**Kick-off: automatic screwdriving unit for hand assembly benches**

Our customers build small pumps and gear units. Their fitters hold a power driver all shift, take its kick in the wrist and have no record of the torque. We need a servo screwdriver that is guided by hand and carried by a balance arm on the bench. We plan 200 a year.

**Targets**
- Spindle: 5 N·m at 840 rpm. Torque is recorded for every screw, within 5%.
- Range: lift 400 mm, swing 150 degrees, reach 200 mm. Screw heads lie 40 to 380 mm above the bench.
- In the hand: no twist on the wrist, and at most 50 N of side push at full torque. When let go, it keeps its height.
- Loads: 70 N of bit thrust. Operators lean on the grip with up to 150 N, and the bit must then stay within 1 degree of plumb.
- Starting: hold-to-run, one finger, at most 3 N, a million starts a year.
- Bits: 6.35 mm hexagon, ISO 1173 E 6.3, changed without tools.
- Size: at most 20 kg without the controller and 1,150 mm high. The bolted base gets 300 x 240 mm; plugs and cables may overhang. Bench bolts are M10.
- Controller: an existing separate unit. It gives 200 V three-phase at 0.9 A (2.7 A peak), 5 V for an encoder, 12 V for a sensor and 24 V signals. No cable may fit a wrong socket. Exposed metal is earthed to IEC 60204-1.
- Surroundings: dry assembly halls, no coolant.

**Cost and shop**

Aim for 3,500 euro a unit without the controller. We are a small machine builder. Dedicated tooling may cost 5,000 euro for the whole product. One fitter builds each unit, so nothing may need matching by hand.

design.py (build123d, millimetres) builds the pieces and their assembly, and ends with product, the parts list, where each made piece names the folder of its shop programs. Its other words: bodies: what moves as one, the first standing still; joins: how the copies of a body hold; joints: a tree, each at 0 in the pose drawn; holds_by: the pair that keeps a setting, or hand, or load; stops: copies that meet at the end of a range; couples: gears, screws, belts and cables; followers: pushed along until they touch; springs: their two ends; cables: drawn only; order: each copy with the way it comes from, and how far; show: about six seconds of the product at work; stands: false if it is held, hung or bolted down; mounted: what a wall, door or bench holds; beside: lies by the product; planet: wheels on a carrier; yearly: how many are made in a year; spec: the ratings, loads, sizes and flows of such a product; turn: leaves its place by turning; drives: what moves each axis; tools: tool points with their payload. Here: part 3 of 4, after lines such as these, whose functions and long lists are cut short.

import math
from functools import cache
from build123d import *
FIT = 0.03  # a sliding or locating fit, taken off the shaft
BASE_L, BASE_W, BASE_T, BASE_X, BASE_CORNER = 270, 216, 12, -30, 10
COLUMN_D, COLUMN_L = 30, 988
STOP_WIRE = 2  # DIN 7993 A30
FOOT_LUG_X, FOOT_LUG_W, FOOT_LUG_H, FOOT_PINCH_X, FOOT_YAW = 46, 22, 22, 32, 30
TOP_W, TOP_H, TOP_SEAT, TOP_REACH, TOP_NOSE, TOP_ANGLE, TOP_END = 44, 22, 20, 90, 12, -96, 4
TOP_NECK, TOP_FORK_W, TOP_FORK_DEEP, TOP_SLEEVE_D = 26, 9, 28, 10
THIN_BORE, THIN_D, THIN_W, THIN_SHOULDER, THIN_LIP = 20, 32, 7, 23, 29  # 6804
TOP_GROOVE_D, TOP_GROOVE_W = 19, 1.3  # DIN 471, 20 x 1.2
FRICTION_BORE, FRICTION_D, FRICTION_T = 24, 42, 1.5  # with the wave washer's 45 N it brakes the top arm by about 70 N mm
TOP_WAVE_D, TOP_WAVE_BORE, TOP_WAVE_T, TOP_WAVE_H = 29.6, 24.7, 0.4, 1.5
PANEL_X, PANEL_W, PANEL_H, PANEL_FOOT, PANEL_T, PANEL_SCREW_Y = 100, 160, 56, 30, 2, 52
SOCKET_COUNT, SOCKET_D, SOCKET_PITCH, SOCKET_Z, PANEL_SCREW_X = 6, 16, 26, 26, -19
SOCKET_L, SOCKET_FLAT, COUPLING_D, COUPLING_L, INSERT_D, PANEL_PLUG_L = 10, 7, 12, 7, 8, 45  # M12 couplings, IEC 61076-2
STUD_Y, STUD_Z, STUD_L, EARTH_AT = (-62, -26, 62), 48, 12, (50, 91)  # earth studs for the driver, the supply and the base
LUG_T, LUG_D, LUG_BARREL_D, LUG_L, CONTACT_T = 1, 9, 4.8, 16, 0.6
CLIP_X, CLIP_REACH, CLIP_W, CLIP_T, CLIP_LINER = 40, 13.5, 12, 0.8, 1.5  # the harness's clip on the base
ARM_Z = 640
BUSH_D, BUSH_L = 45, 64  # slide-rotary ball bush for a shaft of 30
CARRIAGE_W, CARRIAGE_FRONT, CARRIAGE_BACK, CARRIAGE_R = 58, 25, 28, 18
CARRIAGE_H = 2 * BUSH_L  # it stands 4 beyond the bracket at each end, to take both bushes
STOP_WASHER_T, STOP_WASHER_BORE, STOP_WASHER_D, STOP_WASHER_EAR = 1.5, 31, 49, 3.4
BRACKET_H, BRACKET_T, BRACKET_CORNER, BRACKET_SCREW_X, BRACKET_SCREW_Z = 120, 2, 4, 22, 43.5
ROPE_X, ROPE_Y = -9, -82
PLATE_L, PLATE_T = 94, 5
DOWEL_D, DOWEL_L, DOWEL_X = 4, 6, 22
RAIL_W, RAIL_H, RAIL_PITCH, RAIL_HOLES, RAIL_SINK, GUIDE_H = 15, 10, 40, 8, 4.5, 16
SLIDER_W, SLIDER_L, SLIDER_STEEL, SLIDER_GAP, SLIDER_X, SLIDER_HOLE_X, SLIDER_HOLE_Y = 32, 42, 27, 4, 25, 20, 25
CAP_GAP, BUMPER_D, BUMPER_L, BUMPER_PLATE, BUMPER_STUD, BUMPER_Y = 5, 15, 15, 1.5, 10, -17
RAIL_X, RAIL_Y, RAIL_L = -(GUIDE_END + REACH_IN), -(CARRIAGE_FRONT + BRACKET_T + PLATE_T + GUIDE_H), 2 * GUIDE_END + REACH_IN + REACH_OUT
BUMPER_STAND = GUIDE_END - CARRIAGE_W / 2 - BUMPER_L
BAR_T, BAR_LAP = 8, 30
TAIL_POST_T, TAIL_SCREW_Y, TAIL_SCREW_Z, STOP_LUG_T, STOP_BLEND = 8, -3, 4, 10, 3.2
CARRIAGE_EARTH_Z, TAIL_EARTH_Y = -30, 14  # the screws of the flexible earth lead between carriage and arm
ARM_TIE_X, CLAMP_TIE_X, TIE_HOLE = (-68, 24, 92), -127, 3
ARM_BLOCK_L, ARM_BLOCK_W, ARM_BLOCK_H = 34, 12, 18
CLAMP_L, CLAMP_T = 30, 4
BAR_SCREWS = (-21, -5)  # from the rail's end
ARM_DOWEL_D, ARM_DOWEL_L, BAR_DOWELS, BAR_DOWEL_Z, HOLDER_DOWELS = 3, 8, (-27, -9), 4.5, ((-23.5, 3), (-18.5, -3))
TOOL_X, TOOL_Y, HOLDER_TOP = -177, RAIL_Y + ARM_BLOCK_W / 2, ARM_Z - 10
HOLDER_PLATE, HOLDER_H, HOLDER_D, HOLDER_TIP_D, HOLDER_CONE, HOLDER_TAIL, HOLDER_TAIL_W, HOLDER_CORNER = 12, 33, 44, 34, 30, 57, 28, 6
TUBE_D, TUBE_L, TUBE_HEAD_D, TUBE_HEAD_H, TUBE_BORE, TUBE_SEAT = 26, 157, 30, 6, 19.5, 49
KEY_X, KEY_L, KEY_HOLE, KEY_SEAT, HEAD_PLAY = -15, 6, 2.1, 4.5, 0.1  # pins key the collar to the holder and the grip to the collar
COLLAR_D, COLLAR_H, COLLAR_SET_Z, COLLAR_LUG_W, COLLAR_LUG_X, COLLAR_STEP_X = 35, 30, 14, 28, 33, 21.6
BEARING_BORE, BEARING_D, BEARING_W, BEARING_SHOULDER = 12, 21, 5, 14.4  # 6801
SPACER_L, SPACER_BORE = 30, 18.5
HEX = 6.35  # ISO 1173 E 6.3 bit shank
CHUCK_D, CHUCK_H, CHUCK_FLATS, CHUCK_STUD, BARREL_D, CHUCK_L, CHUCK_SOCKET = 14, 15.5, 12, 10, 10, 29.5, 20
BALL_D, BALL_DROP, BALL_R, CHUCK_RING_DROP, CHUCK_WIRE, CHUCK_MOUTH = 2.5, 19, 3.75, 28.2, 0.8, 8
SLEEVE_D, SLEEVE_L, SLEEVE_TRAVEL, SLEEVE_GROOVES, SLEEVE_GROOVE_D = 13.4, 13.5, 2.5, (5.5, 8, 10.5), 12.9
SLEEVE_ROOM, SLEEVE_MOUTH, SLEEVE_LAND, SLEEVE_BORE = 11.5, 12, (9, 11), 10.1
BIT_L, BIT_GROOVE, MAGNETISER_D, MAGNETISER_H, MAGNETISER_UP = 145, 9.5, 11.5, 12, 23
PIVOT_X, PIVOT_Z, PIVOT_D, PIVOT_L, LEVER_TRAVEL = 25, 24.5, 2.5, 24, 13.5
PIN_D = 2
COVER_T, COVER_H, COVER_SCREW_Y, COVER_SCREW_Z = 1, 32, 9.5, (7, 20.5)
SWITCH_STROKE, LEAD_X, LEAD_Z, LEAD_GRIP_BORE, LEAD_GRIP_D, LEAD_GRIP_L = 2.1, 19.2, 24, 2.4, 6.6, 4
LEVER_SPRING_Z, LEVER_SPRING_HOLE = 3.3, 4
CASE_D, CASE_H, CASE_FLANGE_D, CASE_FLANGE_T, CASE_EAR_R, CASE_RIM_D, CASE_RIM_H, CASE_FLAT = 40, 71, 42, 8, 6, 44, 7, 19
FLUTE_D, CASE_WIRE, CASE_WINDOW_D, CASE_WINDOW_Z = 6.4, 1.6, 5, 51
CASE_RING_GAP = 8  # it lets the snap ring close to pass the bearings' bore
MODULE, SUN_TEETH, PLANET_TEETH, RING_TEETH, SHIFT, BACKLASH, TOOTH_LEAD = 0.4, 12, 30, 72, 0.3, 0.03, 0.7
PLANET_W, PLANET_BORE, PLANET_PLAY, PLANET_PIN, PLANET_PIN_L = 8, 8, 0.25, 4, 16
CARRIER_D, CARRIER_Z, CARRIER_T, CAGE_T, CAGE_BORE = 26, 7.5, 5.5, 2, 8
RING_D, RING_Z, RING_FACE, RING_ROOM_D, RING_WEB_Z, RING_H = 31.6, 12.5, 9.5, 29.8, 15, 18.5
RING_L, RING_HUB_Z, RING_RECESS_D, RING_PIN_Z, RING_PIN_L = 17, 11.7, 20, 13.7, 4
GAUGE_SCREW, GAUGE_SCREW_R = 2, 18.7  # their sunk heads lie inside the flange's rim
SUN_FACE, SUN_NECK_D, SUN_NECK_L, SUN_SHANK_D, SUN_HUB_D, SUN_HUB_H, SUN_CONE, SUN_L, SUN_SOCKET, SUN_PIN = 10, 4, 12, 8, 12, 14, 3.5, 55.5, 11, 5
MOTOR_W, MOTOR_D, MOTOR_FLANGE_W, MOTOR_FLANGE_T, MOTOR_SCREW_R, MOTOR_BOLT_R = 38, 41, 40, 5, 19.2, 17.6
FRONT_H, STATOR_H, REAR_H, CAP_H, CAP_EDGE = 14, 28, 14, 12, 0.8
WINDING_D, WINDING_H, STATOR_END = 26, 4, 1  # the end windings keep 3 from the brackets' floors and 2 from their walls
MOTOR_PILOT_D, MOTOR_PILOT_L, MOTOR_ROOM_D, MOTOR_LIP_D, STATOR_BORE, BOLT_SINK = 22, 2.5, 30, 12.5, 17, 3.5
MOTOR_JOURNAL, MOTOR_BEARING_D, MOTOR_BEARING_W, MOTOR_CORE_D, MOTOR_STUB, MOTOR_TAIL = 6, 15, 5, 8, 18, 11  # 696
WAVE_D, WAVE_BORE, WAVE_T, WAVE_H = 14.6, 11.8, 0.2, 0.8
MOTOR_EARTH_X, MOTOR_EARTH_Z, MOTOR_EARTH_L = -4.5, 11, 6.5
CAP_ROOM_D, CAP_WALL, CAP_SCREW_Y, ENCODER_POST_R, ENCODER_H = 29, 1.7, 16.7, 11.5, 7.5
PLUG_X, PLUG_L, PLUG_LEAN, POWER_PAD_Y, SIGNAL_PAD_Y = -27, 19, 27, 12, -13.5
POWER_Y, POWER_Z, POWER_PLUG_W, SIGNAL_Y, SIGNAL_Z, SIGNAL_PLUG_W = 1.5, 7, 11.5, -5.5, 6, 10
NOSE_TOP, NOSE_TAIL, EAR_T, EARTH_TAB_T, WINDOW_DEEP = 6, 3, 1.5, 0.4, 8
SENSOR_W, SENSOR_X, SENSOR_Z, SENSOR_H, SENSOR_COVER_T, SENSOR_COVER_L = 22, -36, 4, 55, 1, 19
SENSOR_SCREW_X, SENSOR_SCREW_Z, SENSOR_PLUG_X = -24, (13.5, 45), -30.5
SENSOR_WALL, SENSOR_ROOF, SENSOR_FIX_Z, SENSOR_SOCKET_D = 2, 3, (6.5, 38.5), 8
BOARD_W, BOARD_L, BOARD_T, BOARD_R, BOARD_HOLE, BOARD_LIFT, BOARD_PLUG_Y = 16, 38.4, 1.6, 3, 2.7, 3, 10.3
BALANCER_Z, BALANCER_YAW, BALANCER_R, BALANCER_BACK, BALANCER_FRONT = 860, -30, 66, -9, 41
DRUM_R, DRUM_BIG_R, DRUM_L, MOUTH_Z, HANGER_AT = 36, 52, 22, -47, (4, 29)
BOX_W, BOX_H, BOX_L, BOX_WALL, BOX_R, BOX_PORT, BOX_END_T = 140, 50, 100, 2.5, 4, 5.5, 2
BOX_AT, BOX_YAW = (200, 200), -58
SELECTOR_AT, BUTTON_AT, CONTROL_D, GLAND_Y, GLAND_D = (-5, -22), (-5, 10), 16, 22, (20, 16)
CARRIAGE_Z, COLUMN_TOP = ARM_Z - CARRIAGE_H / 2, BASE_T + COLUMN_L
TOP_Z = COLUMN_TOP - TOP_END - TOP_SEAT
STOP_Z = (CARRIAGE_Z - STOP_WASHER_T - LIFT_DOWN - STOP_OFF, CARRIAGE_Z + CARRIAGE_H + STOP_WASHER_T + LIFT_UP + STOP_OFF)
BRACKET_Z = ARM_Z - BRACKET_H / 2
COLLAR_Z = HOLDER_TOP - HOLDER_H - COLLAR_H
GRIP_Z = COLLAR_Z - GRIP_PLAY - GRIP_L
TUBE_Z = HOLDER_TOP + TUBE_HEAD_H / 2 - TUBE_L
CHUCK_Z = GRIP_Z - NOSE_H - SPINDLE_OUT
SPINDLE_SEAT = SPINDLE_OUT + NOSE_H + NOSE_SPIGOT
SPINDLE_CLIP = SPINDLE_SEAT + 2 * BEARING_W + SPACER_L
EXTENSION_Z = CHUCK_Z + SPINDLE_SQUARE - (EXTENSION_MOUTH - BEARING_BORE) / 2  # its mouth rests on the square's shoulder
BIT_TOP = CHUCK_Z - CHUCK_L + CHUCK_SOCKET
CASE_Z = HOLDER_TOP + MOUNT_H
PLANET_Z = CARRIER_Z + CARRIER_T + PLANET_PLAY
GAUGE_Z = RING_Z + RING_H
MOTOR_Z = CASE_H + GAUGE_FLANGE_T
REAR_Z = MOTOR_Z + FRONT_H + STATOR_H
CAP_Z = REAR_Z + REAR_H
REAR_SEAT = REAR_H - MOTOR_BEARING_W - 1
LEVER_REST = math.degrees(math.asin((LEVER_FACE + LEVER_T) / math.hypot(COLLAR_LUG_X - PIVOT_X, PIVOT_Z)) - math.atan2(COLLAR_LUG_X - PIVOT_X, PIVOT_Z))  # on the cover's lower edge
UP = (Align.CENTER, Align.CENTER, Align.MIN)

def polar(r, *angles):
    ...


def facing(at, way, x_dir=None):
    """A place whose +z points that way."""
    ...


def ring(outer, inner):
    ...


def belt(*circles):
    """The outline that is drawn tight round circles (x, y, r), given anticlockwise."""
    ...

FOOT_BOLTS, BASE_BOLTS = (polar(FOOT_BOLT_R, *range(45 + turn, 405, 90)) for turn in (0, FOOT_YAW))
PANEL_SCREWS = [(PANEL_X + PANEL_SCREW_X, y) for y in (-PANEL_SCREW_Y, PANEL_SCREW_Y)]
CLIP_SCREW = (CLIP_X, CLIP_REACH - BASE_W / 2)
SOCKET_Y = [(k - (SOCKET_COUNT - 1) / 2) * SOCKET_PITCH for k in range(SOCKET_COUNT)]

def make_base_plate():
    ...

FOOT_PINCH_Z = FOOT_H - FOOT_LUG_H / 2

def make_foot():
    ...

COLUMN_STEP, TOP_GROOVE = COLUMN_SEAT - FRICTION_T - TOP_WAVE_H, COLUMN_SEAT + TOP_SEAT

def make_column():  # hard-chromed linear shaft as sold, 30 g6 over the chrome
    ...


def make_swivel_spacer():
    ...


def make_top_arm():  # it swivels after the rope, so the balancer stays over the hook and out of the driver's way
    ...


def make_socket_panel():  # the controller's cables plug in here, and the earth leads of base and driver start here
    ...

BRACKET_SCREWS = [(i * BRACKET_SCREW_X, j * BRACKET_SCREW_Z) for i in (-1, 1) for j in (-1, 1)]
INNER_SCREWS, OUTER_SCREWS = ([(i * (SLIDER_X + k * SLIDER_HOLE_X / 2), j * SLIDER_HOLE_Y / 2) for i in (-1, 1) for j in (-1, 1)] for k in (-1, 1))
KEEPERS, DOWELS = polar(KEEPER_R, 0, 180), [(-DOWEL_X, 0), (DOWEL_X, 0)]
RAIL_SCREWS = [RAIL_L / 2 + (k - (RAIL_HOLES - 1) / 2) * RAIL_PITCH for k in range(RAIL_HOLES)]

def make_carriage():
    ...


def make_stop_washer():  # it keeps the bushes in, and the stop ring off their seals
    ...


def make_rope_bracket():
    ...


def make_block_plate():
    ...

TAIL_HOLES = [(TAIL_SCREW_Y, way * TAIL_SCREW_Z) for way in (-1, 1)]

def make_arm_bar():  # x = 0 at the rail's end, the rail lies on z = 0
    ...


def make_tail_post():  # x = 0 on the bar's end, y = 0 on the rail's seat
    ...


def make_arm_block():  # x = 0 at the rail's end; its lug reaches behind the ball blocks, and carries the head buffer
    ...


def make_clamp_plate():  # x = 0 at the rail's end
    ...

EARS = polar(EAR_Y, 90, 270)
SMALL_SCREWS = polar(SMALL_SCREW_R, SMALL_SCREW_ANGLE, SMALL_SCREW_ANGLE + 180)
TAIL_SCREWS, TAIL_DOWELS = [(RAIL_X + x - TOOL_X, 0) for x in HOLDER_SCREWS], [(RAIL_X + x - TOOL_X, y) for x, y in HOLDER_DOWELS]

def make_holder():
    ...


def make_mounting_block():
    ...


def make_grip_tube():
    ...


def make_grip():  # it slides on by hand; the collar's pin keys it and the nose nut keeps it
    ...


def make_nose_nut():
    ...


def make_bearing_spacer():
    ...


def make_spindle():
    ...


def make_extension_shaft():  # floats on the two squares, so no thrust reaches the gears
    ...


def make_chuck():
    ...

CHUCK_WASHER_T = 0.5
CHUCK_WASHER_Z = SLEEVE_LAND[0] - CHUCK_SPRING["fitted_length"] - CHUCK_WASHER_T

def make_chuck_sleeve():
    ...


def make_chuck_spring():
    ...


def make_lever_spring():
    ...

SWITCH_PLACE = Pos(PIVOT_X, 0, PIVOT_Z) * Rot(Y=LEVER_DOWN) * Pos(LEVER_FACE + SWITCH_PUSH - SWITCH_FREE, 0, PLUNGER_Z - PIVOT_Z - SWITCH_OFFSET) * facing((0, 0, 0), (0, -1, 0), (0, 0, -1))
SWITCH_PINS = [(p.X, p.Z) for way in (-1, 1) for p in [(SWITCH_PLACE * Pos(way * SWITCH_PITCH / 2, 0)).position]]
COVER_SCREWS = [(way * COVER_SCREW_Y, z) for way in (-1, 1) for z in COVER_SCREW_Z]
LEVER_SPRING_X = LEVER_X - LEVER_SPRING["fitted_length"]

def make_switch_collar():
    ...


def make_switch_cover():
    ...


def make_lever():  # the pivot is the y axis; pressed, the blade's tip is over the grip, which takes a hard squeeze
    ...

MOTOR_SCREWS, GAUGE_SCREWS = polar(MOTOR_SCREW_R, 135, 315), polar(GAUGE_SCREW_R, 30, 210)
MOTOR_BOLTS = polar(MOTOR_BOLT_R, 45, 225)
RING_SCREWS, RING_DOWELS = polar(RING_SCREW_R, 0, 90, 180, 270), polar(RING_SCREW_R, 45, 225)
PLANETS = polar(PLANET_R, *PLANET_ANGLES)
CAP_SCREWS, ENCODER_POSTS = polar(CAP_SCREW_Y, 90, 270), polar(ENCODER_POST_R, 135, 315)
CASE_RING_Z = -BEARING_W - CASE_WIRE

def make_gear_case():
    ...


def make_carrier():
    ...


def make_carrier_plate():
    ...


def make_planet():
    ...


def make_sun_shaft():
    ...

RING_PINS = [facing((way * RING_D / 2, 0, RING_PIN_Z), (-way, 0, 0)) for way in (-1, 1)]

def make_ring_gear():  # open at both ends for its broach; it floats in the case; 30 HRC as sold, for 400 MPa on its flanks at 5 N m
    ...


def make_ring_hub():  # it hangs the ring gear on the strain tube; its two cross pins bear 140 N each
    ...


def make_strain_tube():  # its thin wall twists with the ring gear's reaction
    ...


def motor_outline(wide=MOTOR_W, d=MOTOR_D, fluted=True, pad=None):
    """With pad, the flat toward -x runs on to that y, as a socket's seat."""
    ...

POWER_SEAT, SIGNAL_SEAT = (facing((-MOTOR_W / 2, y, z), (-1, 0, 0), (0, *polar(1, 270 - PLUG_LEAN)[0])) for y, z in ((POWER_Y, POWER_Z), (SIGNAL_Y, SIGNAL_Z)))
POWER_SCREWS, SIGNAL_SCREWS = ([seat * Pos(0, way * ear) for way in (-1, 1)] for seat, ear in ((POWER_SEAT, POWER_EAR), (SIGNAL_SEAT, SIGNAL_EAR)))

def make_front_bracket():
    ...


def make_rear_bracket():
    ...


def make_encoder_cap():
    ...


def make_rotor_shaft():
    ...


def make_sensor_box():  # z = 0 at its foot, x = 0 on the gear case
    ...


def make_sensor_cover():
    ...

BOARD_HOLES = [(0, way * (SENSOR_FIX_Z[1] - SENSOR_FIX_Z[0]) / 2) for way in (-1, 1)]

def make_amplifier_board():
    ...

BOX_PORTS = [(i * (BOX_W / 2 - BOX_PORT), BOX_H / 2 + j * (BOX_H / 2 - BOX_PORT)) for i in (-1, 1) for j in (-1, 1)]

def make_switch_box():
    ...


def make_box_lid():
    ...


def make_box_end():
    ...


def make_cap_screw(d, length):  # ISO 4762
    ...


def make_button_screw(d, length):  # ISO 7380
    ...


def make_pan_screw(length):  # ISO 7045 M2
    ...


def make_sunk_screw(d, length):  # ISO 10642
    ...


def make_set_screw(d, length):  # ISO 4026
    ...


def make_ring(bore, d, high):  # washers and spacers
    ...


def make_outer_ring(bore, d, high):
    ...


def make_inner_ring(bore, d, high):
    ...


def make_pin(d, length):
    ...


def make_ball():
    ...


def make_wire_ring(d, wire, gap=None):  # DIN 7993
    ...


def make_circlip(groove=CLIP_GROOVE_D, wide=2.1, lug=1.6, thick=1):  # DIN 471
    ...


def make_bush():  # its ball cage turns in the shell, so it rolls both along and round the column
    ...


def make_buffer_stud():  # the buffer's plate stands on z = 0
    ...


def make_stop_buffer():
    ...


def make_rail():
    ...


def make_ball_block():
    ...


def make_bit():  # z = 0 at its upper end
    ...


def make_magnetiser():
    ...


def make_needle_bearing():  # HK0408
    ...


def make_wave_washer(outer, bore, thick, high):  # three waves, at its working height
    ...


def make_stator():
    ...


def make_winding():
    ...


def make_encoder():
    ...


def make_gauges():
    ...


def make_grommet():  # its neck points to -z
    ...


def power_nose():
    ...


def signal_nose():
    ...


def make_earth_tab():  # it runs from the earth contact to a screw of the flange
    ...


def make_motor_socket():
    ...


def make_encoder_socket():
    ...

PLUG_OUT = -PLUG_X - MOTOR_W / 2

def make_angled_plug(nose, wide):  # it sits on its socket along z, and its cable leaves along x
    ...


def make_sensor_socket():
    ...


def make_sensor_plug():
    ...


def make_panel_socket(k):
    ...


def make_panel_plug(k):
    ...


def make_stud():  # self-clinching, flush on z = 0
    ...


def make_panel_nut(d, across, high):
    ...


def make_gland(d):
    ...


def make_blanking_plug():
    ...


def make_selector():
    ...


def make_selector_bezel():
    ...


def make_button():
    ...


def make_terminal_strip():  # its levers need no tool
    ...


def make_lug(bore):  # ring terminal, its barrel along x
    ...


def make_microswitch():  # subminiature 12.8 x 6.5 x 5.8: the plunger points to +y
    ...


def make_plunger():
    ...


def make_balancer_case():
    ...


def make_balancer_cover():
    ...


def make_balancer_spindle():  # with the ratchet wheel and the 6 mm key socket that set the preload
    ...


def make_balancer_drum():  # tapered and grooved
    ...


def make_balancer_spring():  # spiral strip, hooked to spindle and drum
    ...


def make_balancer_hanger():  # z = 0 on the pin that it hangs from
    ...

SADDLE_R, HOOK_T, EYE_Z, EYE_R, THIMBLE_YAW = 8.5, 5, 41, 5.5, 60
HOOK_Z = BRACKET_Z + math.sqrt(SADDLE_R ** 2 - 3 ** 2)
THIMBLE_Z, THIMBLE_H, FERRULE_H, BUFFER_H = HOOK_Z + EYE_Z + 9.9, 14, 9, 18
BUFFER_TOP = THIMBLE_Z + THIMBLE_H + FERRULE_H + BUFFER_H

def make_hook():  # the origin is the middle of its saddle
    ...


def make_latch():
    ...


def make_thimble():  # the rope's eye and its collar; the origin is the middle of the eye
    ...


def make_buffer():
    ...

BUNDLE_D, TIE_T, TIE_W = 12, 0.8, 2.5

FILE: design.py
BUNDLE_Y, BUNDLE_Z = RAIL_Y - BAR_T - BUNDLE_D / 2, ARM_Z + 3
# name: diameter, place in the bundle (outward, y), degrees round the motor
LEADS = {"motor": (5.5, (-2.8, 1.7), 214), "encoder": (5.5, (2.8, 1.7), 228), "sensor": (4, (-1.2, -3.8), 240), "earth": (4, (2.8, -3), 250), "lever": (2.5, (-4.3, -2.1), None)}
MOTOR_TIE_Z, UPPER_TIE_TURN = (MOTOR_Z + 7, MOTOR_Z + 23), -5
WRAP_T, WRAP_CLIP_T, WRAP_CLIP_W, WRAP_CLIP_REACH = 0.7, 1.3, 10, 12
WRAP_Y = BUNDLE_Y - WRAP_T - WRAP_CLIP_T
WRAP_START, WRAP_R, WRAP_TURN, WRAP_L = (143, ARM_Z - 5), 150, (-56, -75), 56
SWEEP = [(-179, -70, 678, -58), (-163, -71, 659, -40), (-145, -69, 648, -22), (CLAMP_TIE_X, BUNDLE_Y - CLAMP_T, BUNDLE_Z, 0)]  # x, y, z, degrees of slope
HANGING = [(177, WRAP_Y, 466, -96), (172, WRAP_Y, 338, -93)]  # at its two ties
BENCH_LOOP = [(165, -180, -100), (90, -280, 180), (-15, -190, 95)]  # x, y, degrees of heading; the slack for lift, swing and reach


def beside_motor(name, turn=0):
    d, _, angle = LEADS[name]
    return polar(CASE_RIM_D / 2 + d / 2 + 0.2, angle + turn)[0]


def make_motor_tie(names, turn):
    cables = [(0, 0, MOTOR_W / 2 - 0.5), *[(*beside_motor(name, turn), LEADS[name][0] / 2 + 0.6) for name in names]]
    with BuildPart() as tie:
        with BuildSketch():
            add(motor_outline(MOTOR_W + 2 * TIE_T, MOTOR_D + 2 * TIE_T, False))
            add(belt(*[(x, y, r + TIE_T) for x, y, r in cables]))
            with Locations((MOTOR_W / 2 + 2, 0)):
                Rectangle(3, 4.5)
            add(motor_outline(fluted=False), mode=Mode.SUBTRACT)
            add(belt(*cables), mode=Mode.SUBTRACT)
        extrude(amount=TIE_W + 1, dir=(0, 0, 1))
    return tie.part


def make_bundle_tie(d=BUNDLE_D, corners=()):  # the bundle runs along z; the tie is also drawn round the corners, given anticlockwise
    loop = lambda out: belt((0, 0, d / 2 + out), *[(x, y, 0.1 + out) for x, y in corners])
    with BuildPart() as tie:
        extrude(loop(TIE_T) - loop(0) if corners else ring(d + 2 * TIE_T, d), amount=TIE_W / 2, both=True)
        with Locations((d / 2 + 2, 0)):
            Box(3.6, 4, TIE_W + 1.5)
    return tie.part


def make_arm_tie(over_clamp=False):  # it goes round the bundle and through a hole in the bar
    front, middle = -BUNDLE_D / 2, ARM_Z - BUNDLE_Z
    face = front - CLAMP_T if over_clamp else front
    hole = face - BAR_T / 2 + math.sqrt(TIE_HOLE ** 2 - TIE_W ** 2) / 2 + 0.1
    through = [(middle - RAIL_W / 2, hole), (middle + RAIL_W / 2, hole)]
    if over_clamp:
        low = HOLDER_TOP - BUNDLE_Z
        return make_bundle_tie(corners=[(low, front), (low, face), *through, (low + ARM_BLOCK_H, face)])
    return make_bundle_tie(corners=[(middle - RAIL_W / 2, front), *through])


def make_p_clip(d, thick, wide, reach, hole):  # the bundle runs along z; the legs lie on a face toward -y, and are drawn closed
    foot = -d / 2 - thick
    with BuildPart() as clip:
        with BuildSketch():
            Circle(d / 2 + thick)
            with Locations((0, foot)):
                Rectangle(reach + wide / 2, 2 * thick, align=Align.MIN)
            Circle(d / 2, mode=Mode.SUBTRACT)
        extrude(amount=wide / 2, both=True)
        fillet(clip.edges().filter_by(Axis.Y).group_by(Axis.X)[-1], 0.4 * wide)
        with Locations(facing((reach, foot, 0), (0, 1, 0))):
            Hole(hole / 2)
    return clip.part


def make_bit_tie():
    with BuildPart() as tie:
        with BuildSketch():
            Circle(HEX / 2 + 1.4)
            RegularPolygon(HEX / 2, 6, major_radius=False, rotation=30, mode=Mode.SUBTRACT)
        extrude(amount=TIE_W)
        with Locations((-HEX / 2 - 1.7, 0)):
            Box(2.6, 3, TIE_W + 1, align=UP)
        with Locations(facing((-HEX / 2 - 2, 0, TIE_W / 2), (-2, 0, 5), (0, 1, 0))):  # its tail
            Box(TIE_W, TIE_T, 25, align=UP)
    return tie.part


def wrap_path(f):
    """Point and slope at the fraction f of the wrap's bend; past 1 it runs straight."""
    slope = WRAP_TURN[0] + min(f, 1) * (WRAP_TURN[1] - WRAP_TURN[0])
    (x0, z0), (x1, z1), (dx, dz) = *polar(WRAP_R, WRAP_TURN[0] + 90, slope + 90), *polar(max(f - 1, 0) * WRAP_L, slope)
    return WRAP_START[0] + x1 - x0 + dx, WRAP_Y, WRAP_START[1] + z1 - z0 + dz, slope


def along(x, y, z, slope):
    """A place on the bundle: +z runs with it, +x points outward."""
    return facing((x, y, z), (math.cos(math.radians(slope)), 0, math.sin(math.radians(slope))), (-math.sin(math.radians(slope)), 0, math.cos(math.radians(slope))))


def on_bench(x, y, heading, z=BUNDLE_D / 2 + TIE_T):
    """A place on the bundle where it lies flat: +y points up."""
    return facing((x, y, z), (*polar(1, heading)[0], 0), (*polar(1, heading + 90)[0], 0))


WRAP_CLIP, BASE_CLIP = along(*wrap_path(0.1)), on_bench(CLIP_X, -BASE_W / 2, 0, BASE_T + CLIP_T + CLIP_LINER + BUNDLE_D / 2)
WRAP_SCREW = [(at.X - RAIL_X, ARM_Z - at.Z) for at in [(WRAP_CLIP * Pos(WRAP_CLIP_REACH, 0)).position]][0]  # on the bar


def make_spiral_wrap():  # the origin is its upper end
    at = lambda f: Pos(-WRAP_START[0], -WRAP_Y, -WRAP_START[1]) * along(*wrap_path(f))
    with BuildPart() as wrap:
        with BuildLine() as path:
            ThreePointArc(*[at(f).position for f in (0, 0.5, 1)])
            Line(at(1).position, at(2).position)
        sweep(at(0) * ring(BUNDLE_D + 2 * WRAP_T, BUNDLE_D), path.line)
        for f in (0.24, 0.43, 0.62, 0.81, 1.04, 1.22, 1.4, 1.58):  # the seams between its turns
            extrude(at(f) * Rot(X=12) * ring(BUNDLE_D + 4, BUNDLE_D + 1), amount=0.5, mode=Mode.SUBTRACT)
    return wrap.part


# ---------------------------------------------------------------- places

FOOT = Pos(Z=BASE_T) * Rot(Z=FOOT_YAW)
TOOL = Pos(TOOL_X, TOOL_Y)
DRIVER = TOOL * Pos(Z=CASE_Z)
COLLAR = TOOL * Pos(Z=COLLAR_Z)
SENSOR = DRIVER * Pos(-CASE_FLAT, 0, SENSOR_Z)
BOARD = SENSOR * facing((-SENSOR_WALL - BOARD_LIFT, 0, sum(SENSOR_FIX_Z) / 2), (-1, 0, 0), (0, -1, 0))
SLEEVE_Z = CHUCK_Z - CHUCK_H - SLEEVE_L
RAIL = facing((RAIL_X, RAIL_Y, ARM_Z), (0, 1, 0), (1, 0, 0))
CLAMP = facing((RAIL_X, RAIL_Y - BAR_T - CLAMP_T, ARM_Z), (0, -1, 0), (1, 0, 0))
TOP = Rot(Z=TOP_ANGLE) * Pos(Z=TOP_Z)
HANGER = TOP * Pos(TOP_REACH, 0, TOP_H / 2)
BALANCER = Pos(HANGER.position.X, HANGER.position.Y, BALANCER_Z) * Rot(Z=BALANCER_YAW) * Pos(-HANGER_AT[0], -HANGER_AT[1])
HOOK = Pos(ROPE_X, ROPE_Y, HOOK_Z)
BOX = Pos(*BOX_AT) * Rot(Z=BOX_YAW)
PANEL = Pos(PANEL_X, 0, BASE_T)
SOCKETS = [PANEL * facing((0, y, SOCKET_Z), (1, 0, 0), (0, 0, 1)) for y in SOCKET_Y]
STUDS = [PANEL * facing((-PANEL_T, y, STUD_Z), (-1, 0, 0), (0, math.copysign(1, y), 0)) for y in STUD_Y]
REAR, CAP = DRIVER * Pos(Z=REAR_Z), DRIVER * Pos(Z=CAP_Z)
POWER_SOCKET, SIGNAL_SOCKET = REAR * POWER_SEAT, CAP * SIGNAL_SEAT
SENSOR_SOCKET = DRIVER * Pos(SENSOR_PLUG_X, 0, SENSOR_Z + SENSOR_H)
GLANDS = [BOX * facing((BOX_W / 2, y, BOX_H / 2), (1, 0, 0), (0, 0, 1)) for y in (-GLAND_Y, GLAND_Y)]
CONTROLS = [BOX * Pos(*at, BOX_H) for at in (SELECTOR_AT, BUTTON_AT)]
MOTOR_LUG = REAR * facing((MOTOR_EARTH_X, MOTOR_W / 2 + CONTACT_T, MOTOR_EARTH_Z), (0, 1, 0), (0, 0, 1))
BASE_LUG = Pos(*EARTH_AT, BASE_T + CONTACT_T) * Rot(Z=15)
SLIDE_LUGS = [facing((x + CONTACT_T, y, z), (1, 0, 0), (0, 0, -1)) for x, y, z in ((CARRIAGE_W / 2, BUMPER_Y, ARM_Z + CARRIAGE_EARTH_Z), (RAIL_X + RAIL_L + TAIL_POST_T, RAIL_Y + TAIL_EARTH_Y, ARM_Z))]
BUMPERS = [facing((x + way * BUMPER_STAND, BUMPER_Y, ARM_Z), (way, 0, 0)) for x, way in ((RAIL_X, 1), (RAIL_X + RAIL_L, -1))]
FLIP = Rot(X=180)

if __name__ == "__main__":
    shaft_bearing, motor_bearing, ring_bearing = (BEARING_BORE, BEARING_D, BEARING_W), (MOTOR_JOURNAL, MOTOR_BEARING_D, MOTOR_BEARING_W), (THIN_BORE, THIN_D, THIN_W)
    top_bearings = [TOP * Pos(Z=z) for z in (0, TOP_SEAT - THIN_W)]
    spindle_bearings = [TOOL * Pos(Z=CHUCK_Z + SPINDLE_SEAT + k * (BEARING_W + SPACER_L)) for k in (0, 1)]
    output_bearings = [DRIVER * Pos(Z=z) for z in (-BEARING_W, 0)]
    motor_bearings = [DRIVER * Pos(Z=z) for z in (MOTOR_Z, REAR_Z + REAR_SEAT)]
    keepers = [facing((x, y, ARM_Z + way * (CARRIAGE_H / 2 + STOP_WASHER_T)), (0, 0, way)) for way in (-1, 1) for x, y in KEEPERS]
    bracket_screws = [facing((x, -CARRIAGE_FRONT - BRACKET_T, ARM_Z + z), (0, -1, 0)) for x, z in BRACKET_SCREWS]
    tail_screws = [TOOL * Pos(x, y, HOLDER_TOP - HOLDER_PLATE) * FLIP for x, y in TAIL_SCREWS]
    ear_screws = [DRIVER * Pos(x, y, CASE_FLANGE_T) for x, y in EARS]
    planets = [DRIVER * Pos(x, y, PLANET_Z) for x, y in PLANETS]
    tail = Pos(RAIL_X + RAIL_L, RAIL_Y, ARM_Z)
    wrap_screw = RAIL * Pos(*WRAP_SCREW, -BAR_T - 2 * WRAP_CLIP_T) * FLIP

    planet, needle, bush, block, circlip, box_end, winding = make_planet(), make_needle_bearing(), make_bush(), make_ball_block(), make_circlip(), make_box_end(), make_winding()
    stop_ring, stop_washer, stop_buffer, buffer_stud, stud, arm_tie = make_wire_ring(COLUMN_D, STOP_WIRE), make_stop_washer(), make_stop_buffer(), make_buffer_stud(), make_stud(), make_arm_tie()
    assembly = Compound(children=[
        Location() * make_base_plate(),  # Base plate-1
        FOOT * make_foot(),  # Foot-1
        *[Pos(x, y) * FLIP * make_sunk_screw(8, 25) for x, y in BASE_BOLTS],  # Foot screw
        FOOT * facing((FOOT_PINCH_X, -FOOT_LUG_W / 2, FOOT_PINCH_Z), (0, -1, 0)) * make_cap_screw(6, 20),  # Foot pinch screw-1
        Pos(Z=BASE_T) * make_column(),  # Column-1
        *[Pos(Z=z) * Rot(Z=60) * stop_ring for z in STOP_Z],  # Stop ring
        Pos(Z=BASE_T + COLUMN_STEP) * make_wave_washer(TOP_WAVE_D, TOP_WAVE_BORE, TOP_WAVE_T, TOP_WAVE_H),  # Swivel wave washer-1
        Pos(Z=TOP_Z - FRICTION_T) * make_ring(FRICTION_BORE, FRICTION_D, FRICTION_T),  # Swivel friction washer-1
        TOP * make_top_arm(),  # Top arm-1
        *[place * make_outer_ring(*ring_bearing) for place in top_bearings],  # Top bearing outer
        *[place * make_inner_ring(*ring_bearing) for place in top_bearings],  # Top bearing inner
        TOP * Pos(Z=THIN_W) * make_swivel_spacer(),  # Swivel spacer-1
        Pos(Z=BASE_T + TOP_GROOVE + 0.1) * make_circlip(TOP_GROOVE_D, 2.6, 2, 1.2),  # Top circlip-1
        HANGER * facing((0, TOP_FORK_W / 2, 0), (0, -1, 0)) * make_ring(6.4, TOP_SLEEVE_D, TOP_FORK_W),  # Hanger sleeve-1
        HANGER * facing((0, -TOP_NECK / 2, 0), (0, -1, 0)) * make_cap_screw(6, 25),  # Hanger screw-1
        PANEL * make_socket_panel(),  # Socket panel-1
        *[Pos(x, y, BASE_T + PANEL_T) * make_cap_screw(5, 10) for x, y in PANEL_SCREWS],  # Panel screw
        SOCKETS[0] * make_panel_socket(0),  # Panel socket-1
        SOCKETS[1] * make_panel_socket(1),  # Encoder panel socket-1
        SOCKETS[2] * make_panel_socket(2),  # Sensor panel socket-1
        SOCKETS[3] * make_panel_socket(3),  # Lever panel socket-1
        SOCKETS[4] * make_panel_socket(4),  # Supply panel socket-1
        SOCKETS[5] * make_panel_socket(5),  # Signal panel socket-1
        *[place * make_panel_nut(SOCKET_D, 19, 3) for place in SOCKETS],  # Socket nut
        SOCKETS[0] * make_panel_plug(0),  # Panel plug-1
        SOCKETS[1] * make_panel_plug(1),  # Encoder panel plug-1
        SOCKETS[2] * make_panel_plug(2),  # Sensor panel plug-1
        SOCKETS[3] * make_panel_plug(3),  # Lever panel plug-1
        SOCKETS[4] * make_panel_plug(4),  # Supply panel plug-1
        SOCKETS[5] * make_panel_plug(5),  # Signal panel plug-1
        *[place * Pos(Z=-PANEL_T) * stud for place in STUDS],  # Earth stud
        *[place * make_lug(5.3) for place in STUDS],  # Panel earth lug
        *[place * Pos(Z=LUG_T) * make_ring(5.1, 9.2, 1.2) for place in STUDS],  # Panel lock washer
        *[place * Pos(Z=LUG_T + 1.2) * make_panel_nut(5, 8, 4.7) for place in STUDS],  # Earth nut
        BASE_LUG * Pos(Z=-CONTACT_T) * make_ring(5.3, 10, CONTACT_T),  # Base contact washer-1
        BASE_LUG * make_lug(5.3),  # Base earth lug-1
        BASE_LUG * Pos(Z=LUG_T) * make_ring(5.1, 9.2, 1.2),  # Base lock washer-1
        BASE_LUG * Pos(Z=LUG_T + 1.2) * make_cap_screw(5, 10),  # Base earth screw-1
        BASE_CLIP * make_p_clip(BUNDLE_D + 2 * CLIP_LINER, CLIP_T, CLIP_W, CLIP_REACH, 5.3),  # Base clip-1
        BASE_CLIP * Pos(Z=-CLIP_W / 2 - 1) * make_ring(BUNDLE_D, BUNDLE_D + 2 * CLIP_LINER, CLIP_W + 2),  # Base clip liner-1
        Pos(*CLIP_SCREW, BASE_T + 2 * CLIP_T) * make_cap_screw(5, 10),  # Base clip screw-1

        BALANCER * make_balancer_case(),  # Balancer case-1
        BALANCER * make_balancer_cover(),  # Balancer cover-1
        BALANCER * make_balancer_spindle(),  # Balancer spindle-1
        BALANCER * make_balancer_drum(),  # Balancer drum-1
        BALANCER * make_balancer_spring(),  # Balancer spring-1
        HANGER * make_balancer_hanger(),  # Balancer hanger-1
        HOOK * make_hook(),  # Hook-1
        HOOK * make_latch(),  # Hook latch-1
        Pos(ROPE_X, ROPE_Y, THIMBLE_Z) * Rot(Z=-THIMBLE_YAW) * make_thimble(),  # Thimble-1
        Pos(ROPE_X, ROPE_Y, BUFFER_TOP - BUFFER_H) * make_buffer(),  # Rope buffer-1

        Pos(Z=ARM_Z) * make_carriage(),  # Carriage-1
        *[Pos(Z=CARRIAGE_Z + z) * bush for z in (0, BUSH_L)],  # Ball bush
        *[Pos(Z=CARRIAGE_Z + z) * stop_washer for z in (-STOP_WASHER_T, CARRIAGE_H)],  # Stop washer
        *[place * make_button_screw(3, 8) for place in keepers],  # Keeper screw
        Pos(0, -CARRIAGE_FRONT, BRACKET_Z) * make_rope_bracket(),  # Rope bracket-1
        *[place * make_ring(5.3, 10, 1) for place in bracket_screws],  # Bracket washer
        *[place * Pos(Z=1) * make_cap_screw(5, 10) for place in bracket_screws],  # Bracket screw
        RAIL * Pos(-RAIL_X, 0, GUIDE_H + PLATE_T) * make_block_plate(),  # Block plate-1
        *[RAIL * Pos(x - RAIL_X, y, GUIDE_H + PLATE_T + BRACKET_T - DOWEL_L - 0.2) * make_pin(DOWEL_D, DOWEL_L) for x, y in DOWELS],  # Plate dowel
        *[RAIL * Pos(x - RAIL_X, 0) * block for x in (-SLIDER_X, SLIDER_X)],  # Ball block
        *[RAIL * Pos(x - RAIL_X, y, GUIDE_H + PLATE_T + BRACKET_T) * make_cap_screw(3, 10) for x, y in INNER_SCREWS],  # Inner block screw
        *[RAIL * Pos(x - RAIL_X, y, GUIDE_H + PLATE_T) * make_sunk_screw(3, 8) for x, y in OUTER_SCREWS],  # Outer block screw

        RAIL * make_rail(),  # Rail-1
        RAIL * make_arm_bar(),  # Arm bar-1
        *[RAIL * Pos(x, 0, RAIL_H - RAIL_SINK) * make_cap_screw(3, 10) for x in RAIL_SCREWS],  # Rail screw
        tail * make_tail_post(),  # Tail post-1
        *[tail * facing((TAIL_POST_T, y, z), (1, 0, 0)) * make_button_screw(3, 16) for y, z in TAIL_HOLES],  # Tail screw
        *[place * Pos(Z=-CONTACT_T) * make_ring(4.3, 8, CONTACT_T) for place in SLIDE_LUGS],  # Slide contact washer
        *[place * make_lug(4.3) for place in SLIDE_LUGS],  # Slide earth lug
        *[place * Pos(Z=LUG_T) * make_ring(4.1, 7.6, 0.9) for place in SLIDE_LUGS],  # Slide lock washer
        *[place * Pos(Z=LUG_T + 0.9) * make_button_screw(4, 8) for place in SLIDE_LUGS],  # Slide earth screw
        *[place * buffer_stud for place in BUMPERS],  # Buffer stud
        BUMPERS[0] * stop_buffer,  # Head buffer-1
        BUMPERS[1] * stop_buffer,  # Tail buffer-1
        Pos(RAIL_X, TOOL_Y, HOLDER_TOP) * make_arm_block(),  # Arm block-1
        *[RAIL * Pos(x, -BAR_DOWEL_Z, -ARM_DOWEL_L / 2) * make_pin(ARM_DOWEL_D, ARM_DOWEL_L) for x in BAR_DOWELS],  # Bar dowel
        *[TOOL * Pos(x, y, HOLDER_TOP - ARM_DOWEL_L / 2) * make_pin(ARM_DOWEL_D, ARM_DOWEL_L) for x, y in TAIL_DOWELS],  # Holder dowel
        CLAMP * make_clamp_plate(),  # Clamp plate-1
        *[CLAMP * Pos(x, 0) * make_sunk_screw(5, 20) for x in BAR_SCREWS],  # Bar screw
        TOOL * Pos(Z=HOLDER_TOP) * make_holder(),  # Holder-1
        *[place * make_ring(5.3, 10, 1) for place in tail_screws],  # Holder washer
        *[place * Pos(Z=1) * make_cap_screw(5, 20) for place in tail_screws],  # Holder screw
        TOOL * Pos(Z=HOLDER_TOP) * make_mounting_block(),  # Mounting block-1
        TOOL * Pos(Z=TUBE_Z) * make_grip_tube(),  # Grip tube-1
        TOOL * Pos(Z=GRIP_Z) * make_grip(),  # Grip-1
        TOOL * Pos(Z=GRIP_Z) * make_nose_nut(),  # Nose nut-1
        *[place * make_outer_ring(*shaft_bearing) for place in spindle_bearings],  # Spindle bearing outer
        *[place * make_inner_ring(*shaft_bearing) for place in spindle_bearings],  # Spindle bearing inner
        spindle_bearings[0] * Pos(Z=BEARING_W) * make_bearing_spacer(),  # Bearing spacer-1
        TOOL * Pos(Z=CHUCK_Z) * make_spindle(),  # Spindle-1
        TOOL * Pos(Z=CHUCK_Z + SPINDLE_CLIP) * circlip,  # Circlip-1
        TOOL * Pos(Z=EXTENSION_Z) * make_extension_shaft(),  # Extension shaft-1
        TOOL * Pos(Z=CHUCK_Z) * make_chuck(),  # Chuck-1
        TOOL * Pos(BALL_R, 0, CHUCK_Z - BALL_DROP) * make_ball(),  # Chuck ball-1
        TOOL * Pos(Z=SLEEVE_Z) * make_chuck_sleeve(),  # Chuck sleeve-1
        TOOL * Pos(Z=SLEEVE_Z + CHUCK_WASHER_Z + CHUCK_WASHER_T) * make_chuck_spring(),  # Chuck spring-1
        TOOL * Pos(Z=SLEEVE_Z + CHUCK_WASHER_Z) * make_ring(BARREL_D + 0.05, SLEEVE_MOUTH - 0.1, CHUCK_WASHER_T),  # Chuck washer-1
        TOOL * Pos(Z=CHUCK_Z - CHUCK_RING_DROP) * make_wire_ring(BARREL_D + 0.02, CHUCK_WIRE),  # Chuck ring-1
        TOOL * Pos(Z=BIT_TOP) * make_bit(),  # Bit-1
        TOOL * Pos(Z=BIT_TOP - BIT_L + MAGNETISER_UP) * make_magnetiser(),  # Magnetiser-1
        TOOL * Pos(Z=BIT_TOP - BIT_L + 2 * MAGNETISER_UP) * make_bit_tie(),  # Bit tie-1

        COLLAR * make_switch_collar(),  # Switch collar-1
        *[COLLAR * facing((0, way * (TUBE_D / 2 - FIT / 2 + 4), COLLAR_SET_Z), (0, way, 0)) * make_set_screw(4, 4) for way in (-1, 1)],  # Collar set screw
        COLLAR * SWITCH_PLACE * make_microswitch(),  # Microswitch-1
        COLLAR * SWITCH_PLACE * make_plunger(),  # Switch plunger-1
        *[COLLAR * facing((x, -PIVOT_L / 2, z), (0, 1, 0)) * make_pin(PIN_D, PIVOT_L) for x, z in SWITCH_PINS],  # Switch pin
        *[COLLAR * Pos(KEY_X, 0, z - KEY_L / 2) * make_pin(PIN_D, KEY_L) for z in (0, COLLAR_H)],  # Collar pin
        COLLAR * Pos(LEAD_X, 0, LEAD_Z) * make_ring(LEAD_GRIP_BORE, LEAD_GRIP_D, LEAD_GRIP_L),  # Lead grommet-1
        COLLAR * Pos(PIVOT_X, 0, PIVOT_Z) * Rot(Y=LEVER_REST) * make_lever(),  # Lever-1
        COLLAR * facing((PIVOT_X, PIVOT_L / 2, PIVOT_Z), (0, -1, 0)) * make_pin(PIVOT_D, PIVOT_L),  # Lever pin-1
        COLLAR * facing((LEVER_SPRING_X, 0, LEVER_SPRING_Z), (1, 0, 0)) * make_lever_spring(),  # Lever spring-1
        COLLAR * make_switch_cover(),  # Switch cover-1
        *[COLLAR * facing((COLLAR_LUG_X + COVER_T, y, z), (1, 0, 0)) * make_button_screw(2.5, 5) for y, z in COVER_SCREWS],  # Switch cover screw

        DRIVER * make_gear_case(),  # Gear case-1
        *[place * make_ring(5.3, 9, 1) for place in ear_screws],  # Flange washer
        *[place * Pos(Z=1) * make_cap_screw(5, 35) for place in ear_screws],  # Flange screw
        *[DRIVER * Pos(x, y, CASE_FLANGE_T) * make_cap_screw(3, 14) for x, y in SMALL_SCREWS],  # Small flange screw
        *[place * make_outer_ring(*shaft_bearing) for place in output_bearings],  # Output bearing outer
        *[place * make_inner_ring(*shaft_bearing) for place in output_bearings],  # Output bearing inner
        DRIVER * Pos(Z=CASE_RING_Z + CASE_WIRE / 2) * make_wire_ring(BEARING_D, CASE_WIRE, CASE_RING_GAP),  # Case ring-1
        DRIVER * make_carrier(),  # Carrier-1
        DRIVER * Pos(Z=-BEARING_W - 1) * circlip,  # Circlip-2
        *[DRIVER * Pos(x, y, CARRIER_Z) * make_pin(PLANET_PIN, PLANET_PIN_L) for x, y in PLANETS],  # Planet pin
        *[place * needle for place in planets],  # Needle bearing
        *[place * Rot(Z=180 / PLANET_TEETH) * planet for place in planets],  # Planet
        DRIVER * Pos(Z=PLANET_Z + PLANET_W + PLANET_PLAY) * make_carrier_plate(),  # Carrier plate-1
        DRIVER * Pos(Z=RING_Z) * make_ring_gear(),  # Ring gear-1
        DRIVER * Pos(Z=RING_Z) * make_ring_hub(),  # Ring hub-1
        *[DRIVER * Pos(Z=RING_Z) * place * make_pin(PIN_D, RING_PIN_L) for place in RING_PINS],  # Ring pin
        *[DRIVER * Pos(x, y, RING_Z + RING_WEB_Z) * FLIP * make_cap_screw(2.5, 8) for x, y in RING_SCREWS],  # Ring screw
        *[DRIVER * Pos(x, y, GAUGE_Z - 3) * make_pin(PIN_D, 6) for x, y in RING_DOWELS],  # Ring dowel
        DRIVER * Pos(Z=GAUGE_Z) * make_outer_ring(*ring_bearing),  # Ring bearing outer-1
        DRIVER * Pos(Z=GAUGE_Z) * make_inner_ring(*ring_bearing),  # Ring bearing inner-1
        DRIVER * Pos(Z=GAUGE_Z) * make_strain_tube(),  # Strain tube-1
        DRIVER * Pos(Z=CASE_WINDOW_Z - 4.5) * make_gauges(),  # Strain gauges-1
        *[DRIVER * Pos(x, y, MOTOR_Z) * make_sunk_screw(GAUGE_SCREW, 8) for x, y in GAUGE_SCREWS],  # Strain tube screw
        DRIVER * Pos(Z=RING_Z) * make_sun_shaft(),  # Sun shaft-1
        DRIVER * facing((-SUN_HUB_D / 2, 0, RING_Z + SUN_L - SUN_PIN), (1, 0, 0)) * make_pin(PIN_D, SUN_HUB_D),  # Sun pin-1

        DRIVER * Pos(Z=MOTOR_Z) * make_front_bracket(),  # Front bracket-1
        *[DRIVER * Pos(x, y, MOTOR_Z + MOTOR_FLANGE_T) * make_cap_screw(3, 12) for x, y in MOTOR_SCREWS],  # Motor screw
        DRIVER * Pos(Z=MOTOR_Z - WAVE_H) * make_wave_washer(WAVE_D, WAVE_BORE, WAVE_T, WAVE_H),  # Wave washer-1
        DRIVER * Pos(Z=MOTOR_Z + FRONT_H) * make_stator(),  # Stator-1
        DRIVER * Pos(Z=MOTOR_Z + FRONT_H - STATOR_END) * FLIP * winding,  # Front winding-1
        REAR * Pos(Z=STATOR_END) * winding,  # Rear winding-1
        DRIVER * Pos(Z=MOTOR_Z - MOTOR_STUB) * make_rotor_shaft(),  # Rotor shaft-1
        DRIVER * Pos(Z=MOTOR_Z + FRONT_H) * make_ring(MOTOR_CORE_D + FIT, STATOR_BORE - 0.8, STATOR_H),  # Rotor-1
        *[place * make_outer_ring(*motor_bearing) for place in motor_bearings],  # Motor bearing outer
        *[place * make_inner_ring(*motor_bearing) for place in motor_bearings],  # Motor bearing inner
        REAR * make_rear_bracket(),  # Rear bracket-1
        *[DRIVER * Pos(x, y, CAP_Z - BOLT_SINK) * make_cap_screw(3, 45) for x, y in MOTOR_BOLTS],  # Through bolt
        DRIVER * Pos(Z=CAP_Z + 1) * make_ring(MOTOR_JOURNAL + FIT, 16, 4.5),  # Encoder disc-1
        CAP * make_encoder(),  # Encoder-1
        *[DRIVER * Pos(x, y, CAP_Z + ENCODER_H) * make_pan_screw(10) for x, y in ENCODER_POSTS],  # Encoder screw
        CAP * make_encoder_cap(),  # Encoder cap-1
        *[DRIVER * Pos(x, y, CAP_Z + CAP_H) * make_pan_screw(16) for x, y in CAP_SCREWS],  # Cap screw
        MOTOR_LUG * Pos(Z=-CONTACT_T) * make_ring(4.3, 8, CONTACT_T),  # Motor contact washer-1
        MOTOR_LUG * make_lug(4.3),  # Motor earth lug-1
        MOTOR_LUG * Pos(Z=LUG_T) * make_ring(4.1, 7.6, 0.9),  # Motor lock washer-1
        MOTOR_LUG * Pos(Z=LUG_T + 0.9) * make_button_screw(4, 8),  # Motor earth screw-1
        POWER_SOCKET * make_motor_socket(),  # Motor socket-1
        POWER_SOCKET * make_earth_tab(),  # Socket earth tab-1
        SIGNAL_SOCKET * make_encoder_socket(),  # Encoder socket-1
        *[piece * place * Pos(Z=EAR_T) * make_pan_screw(5) for piece, places in ((REAR, POWER_SCREWS), (CAP, SIGNAL_SCREWS)) for place in places],  # Socket screw
        POWER_SOCKET * make_angled_plug(power_nose(), POWER_PLUG_W),  # Angled plug-1
        SIGNAL_SOCKET * make_angled_plug(signal_nose(), SIGNAL_PLUG_W),  # Encoder plug-1

        SENSOR * make_sensor_box(),  # Sensor box-1
        DRIVER * facing((-CASE_FLAT - SENSOR_WALL, 0, CASE_WINDOW_Z), (-1, 0, 0)) * make_grommet(),  # Grommet-1
        *[BOARD * Pos(x, y, -BOARD_LIFT) * make_ring(2.7, 5, BOARD_LIFT) for x, y in BOARD_HOLES],  # Board spacer
        BOARD * make_amplifier_board(),  # Amplifier board-1
        *[BOARD * Pos(x, y, BOARD_T) * make_cap_screw(2.5, 10) for x, y in BOARD_HOLES],  # Board screw
        SENSOR * make_sensor_cover(),  # Sensor cover-1
        *[DRIVER * facing((SENSOR_SCREW_X, way * (SENSOR_W / 2 + SENSOR_COVER_T), SENSOR_Z + z), (0, way, 0)) * make_pan_screw(3) for way in (-1, 1) for z in SENSOR_SCREW_Z],  # Sensor cover screw
        SENSOR_SOCKET * make_sensor_socket(),  # Sensor socket-1
        SENSOR_SOCKET * make_sensor_plug(),  # Sensor plug-1

        DRIVER * Pos(Z=MOTOR_TIE_Z[0]) * make_motor_tie(("motor", "encoder", "sensor", "earth"), 0),  # Lower motor tie-1
        DRIVER * Pos(Z=MOTOR_TIE_Z[1]) * make_motor_tie(("encoder", "sensor", "earth"), UPPER_TIE_TURN),  # Upper motor tie-1
        along(*SWEEP[3]) * make_arm_tie(over_clamp=True),  # Clamp tie-1
        *[along(x, BUNDLE_Y, BUNDLE_Z, 0) * arm_tie for x in ARM_TIE_X],  # Arm tie
        *[place * make_bundle_tie() for place in (*[along(*at) for at in (SWEEP[0], *HANGING)], on_bench(*BENCH_LOOP[0]))],  # Bundle tie
        Pos(WRAP_START[0], WRAP_Y, WRAP_START[1]) * make_spiral_wrap(),  # Spiral wrap-1
        WRAP_CLIP * make_p_clip(BUNDLE_D + 2 * WRAP_T, WRAP_CLIP_T, WRAP_CLIP_W, WRAP_CLIP_REACH, 4.3),  # Wrap mount-1
        wrap_screw * make_button_screw(4, 8),  # Wrap mount screw-1
        along(*wrap_path(1.8)) * make_bundle_tie(BUNDLE_D + 2 * WRAP_T),  # Wrap tie-1

        BOX * make_switch_box(),  # Switch box-1
        BOX * make_box_lid(),  # Box lid-1
        *[BOX * facing((0, way * BOX_L / 2, 0), (0, way, 0), (-way, 0, 0)) * box_end for way in (-1, 1)],  # Box end
        *[BOX * facing((x, way * (BOX_L / 2 + BOX_END_T), z), (0, way, 0)) * make_button_screw(4, 10) for way in (-1, 1) for x, z in BOX_PORTS],  # Box screw
        CONTROLS[0] * make_selector(),  # Selector-1
        CONTROLS[0] * make_selector_bezel(),  # Selector bezel-1
        CONTROLS[1] * make_button(),  # Reset button-1

        *[place * Pos(Z=-BOX_WALL - 3) * make_panel_nut(CONTROL_D, 19, 3) for place in CONTROLS],  # Control nut
        GLANDS[0] * make_gland(GLAND_D[0]),  # Large gland-1
        GLANDS[1] * make_gland(GLAND_D[1]),  # Small gland-1
        BOX * facing((BOX_W / 2, 0, BOX_H / 2), (1, 0, 0)) * make_blanking_plug(),  # Blanking plug-1
        GLANDS[0] * Pos(Z=-BOX_WALL - 5) * make_panel_nut(GLAND_D[0], 24, 5),  # Large gland nut-1
        GLANDS[1] * Pos(Z=-BOX_WALL - 5) * make_panel_nut(GLAND_D[1], 20, 5),  # Small gland nut-1
        BOX * Pos(25, 0, BOX_WALL) * make_terminal_strip(),  # Terminal strip-1
    ])


# ---------------------------------------------------------------- product

def made(name, material, finish, **more):
    return {name: {"folder": name.lower().replace(" ", "_"), "material": material, "finish": finish, **more}}


def bought(name, sold_as, material=None, finish=None, grams=None, **more):
    return {name: {key: value for key, value in dict(bought=sold_as, material=material, finish=finish, grams=grams, **more).items() if value is not None}}


def thread(male, d, pitch, z0, z1, at=(0, 0)):
    return {"male": male, "d": d, "pitch": pitch, "from": [*at, z0], "to": [*at, z1]}


def copies(name, count):
    return [f"{name}-{k + 1}" for k in range(count)]


def spot(place, *at):
    return [round(v, 3) for v in (place * Pos(*at or (0, 0, 0))).position]


def way(place, *direction):
    return [round(v, 4) for v in (place * Pos(*direction or (0, 0, 1))).position - place.position]


def put(names, direction=None, travel=30, **more):
    return {"put": [names] if isinstance(names, str) else names, **({"from": list(direction), "travel": travel} if direction else {}), **more}


def group(name, *steps):
    return {"group": name, "steps": list(steps)}


def cable(d, *stops, finish="black rubber"):
    """Stops are (body, point) or (body, point, direction); without a direction it runs on from the stop before to the one after."""
    through = []
    for k, (body, at, *given) in enumerate(stops):
        before, here, after = (Vector(stops[min(max(j, 0), len(stops) - 1)][1]) for j in (k - 1, k, k + 1))
        heading = Vector(given[0]) if given else sum((v.normalized() for v in (here - before, after - here) if v.length), Vector())
        through.append([body, [round(v, 2) for v in at], [round(v, 3) for v in heading.normalized()]])
    return {"d": d, "finish": finish, "through": through}


def on_driver(x, y, z, *direction):
    return ("arm", spot(DRIVER, x, y, z), *direction)


def down_motor(name):
    ties = [(UPPER_TIE_TURN, MOTOR_TIE_Z[1], (0.15, -0.1, -1)), (0, MOTOR_TIE_Z[0], (0.08, -0.08, -1))][name == "motor":]
    return [on_driver(*beside_motor(name, turn), z + 1.7, heading) for turn, z, heading in ties]


def in_place(name, body, places):
    return [(body, spot(place, LEADS[name][1][0], -LEADS[name][1][1], 0), way(place)) for place in places]


def in_bundle(name, first=0):
    """From the driver along the arm, through the wrap, down beside the column, round the loop on the bench and through the base's clip."""
    # the hanging run's lowest tie moves with the arm
    run = [*SWEEP[first:], *[(x, BUNDLE_Y, BUNDLE_Z, 0) for x in ARM_TIE_X], (118, WRAP_Y, BUNDLE_Z + 4, 0), *[wrap_path(f) for f in (0, 0.5, 1, 2)], *HANGING]
    return in_place(name, "arm", [along(*at) for at in run]) + in_place(name, "frame", [*[on_bench(*at) for at in BENCH_LOOP], *[BASE_CLIP * Pos(Z=z) for z in (-CLIP_W, CLIP_W)]])


def to_panel(socket):
    """From the clip, a half turn into its plug."""
    end = spot(SOCKETS[socket], 0, 0, PANEL_PLUG_L)
    r = (end[1] + BASE_W / 2) / 2
    return [("frame", [end[0], -BASE_W / 2 - 2 * socket, 8 + 5 * socket], X), ("frame", [end[0] + r + 4, end[1] - r, 22 + 2 * socket], Y), ("frame", end, LEFT)]


def at_lug(body, place, heading=1):
    """Where a lead leaves its lug (1) or enters it (-1)."""
    return (body, spot(place, LUG_L, 0, LUG_BARREL_D / 2), way(place, heading, 0, 0))


def from_box(k):
    return [("frame", spot(BOX, 33, 40 * k - 20, 10)), *[("frame", spot(GLANDS[k], 0, 0, z), way(GLANDS[k])) for z in (-12, 36)]]


def from_plug(place):
    return ("arm", spot(place, PLUG_L, 0, PLUG_OUT), way(place, 1, 0, 0))


ALU, STEEL, SHEET, TURNING, GEAR_STEEL = "aluminium 6061-T6", "mild steel S235", "steel DC01", "free-cutting steel 11SMnPb30", "case-hardening steel 16MnCr5"
BRIGHT, GREY, BLACK, CREAM, DARK, YELLOW = "aluminium", "#8a8c92 paint", "#1d1e24 paint", "#dcdcbc paint", "blackened steel", "#b08a08 paint"
BALANCER_NAME, ROPE_END = "spring balancer 2.5 to 5 kg, 1.3 m", "balancer rope end with buffer, collar, thimble and latch hook"
MOTOR_NAME, SWITCH_NAME, ENCODER_NAME = "frameless servo motor 38 x 28, 8 poles, 200 V 100 W, 0.3 N m", "long-stroke subminiature microswitch 12.8 x 6.5 x 5.8, switches at 0.8 of 2.1 mm, 1 A 30 V", "serial encoder kit 17 bit, 5 V"
POWER_NAME, SIGNAL_NAME = "servo power connector, square, 3 poles and earth, 250 V 5 A", "servo encoder connector, round, 7 poles, 30 V 1 A"
BUMPER_NAME, CLIP_NAME, BOX_NAME = "rubber stop buffer 15 x 15 with one stud M4 x 10, 57 N/mm", "cushioned cable clamp DIN 3016, 12 x 12, for M5", "polyamide case 140 x 50 x 100 with a sliding lid"
SELECTOR_NAME, BOX_GREY = "panel selector switch 16 mm, 2 positions, 24 V 3 A", "#8f9188 plastic"
X, Y, Z, DOWNWARD, BACK, LEFT = (1, 0, 0), (0, 1, 0), (0, 0, 1), (0, 0, -1), (0, -1, 0), (-1, 0, 0)
SCREWS = {"Foot screw": "ISO10642 M8x25", "Foot pinch screw": "ISO4762 M6x20", "Hanger screw": "ISO4762 M6x25", "Panel screw": "ISO4762 M5x10", "Base earth screw": "ISO4762 M5x10", "Motor earth screw": "ISO7380 M4x8", "Keeper screw": "ISO7380 M3x8",
          "Earth stud": "STUD M5x12", "Earth nut": "ISO4032 M5", "Base clip screw": "ISO4762 M5x10", "Wrap mount screw": "ISO7380 M4x8", "Bar dowel": "ISO2338 3x8", "Holder dowel": "ISO2338 3x8", "Ring pin": "ISO2338 2x4", "Socket screw": "ISO7045 M2x5",
          "Bracket washer": "ISO7089 M5", "Bracket screw": "ISO4762 M5x10", "Inner block screw": "ISO4762 M3x10", "Outer block screw": "ISO10642 M3x8", "Rail screw": "ISO4762 M3x10", "Tail screw": "ISO7380 M3x16", "Slide earth screw": "ISO7380 M4x8", "Plate dowel": "ISO2338 4x6",
          "Bar screw": "ISO10642 M5x20", "Holder washer": "ISO7089 M5", "Holder screw": "ISO4762 M5x20", "Collar set screw": "ISO4026 M4x4", "Switch pin": "ISO2338 2x24", "Collar pin": "ISO2338 2x6", "Lever pin": "ISO2338 2.5x24",
          "Switch cover screw": "ISO7380 M2.5x5", "Flange screw": "ISO4762 M5x35", "Small flange screw": "ISO4762 M3x14", "Ring screw": "ISO4762 M2.5x8", "Ring dowel": "ISO2338 2x6",
          "Strain tube screw": "ISO10642 M2x8", "Sun pin": "ISO2338 2x12", "Motor screw": "ISO4762 M3x12", "Through bolt": "ISO4762 M3x45", "Encoder screw": "ISO7045 M2x10", "Cap screw": "ISO7045 M2x16",
          "Board screw": "ISO4762 M2.5x10", "Sensor cover screw": "ISO7045 M2x3", "Box screw": "ISO7380 M4x10", "Chuck ball": "BALL 2.5",
          **{f"{name} bearing {race}": f"BEARING {number}" for name, number in (("Spindle", 6801), ("Output", 6801), ("Motor", 696), ("Ring", 6804), ("Top", 6804)) for race in ("inner", "outer")}}
PLATED = ("Bracket screw", "Bracket washer", "Flange screw", "Earth stud", "Earth nut", "Base clip screw", "Wrap mount screw", "Small flange screw", "Holder screw", "Holder washer", "Keeper screw", "Base earth screw", "Motor earth screw", "Slide earth screw", "Foot pinch screw", "Switch cover screw", "Sensor cover screw", "Box screw", "Bar screw")
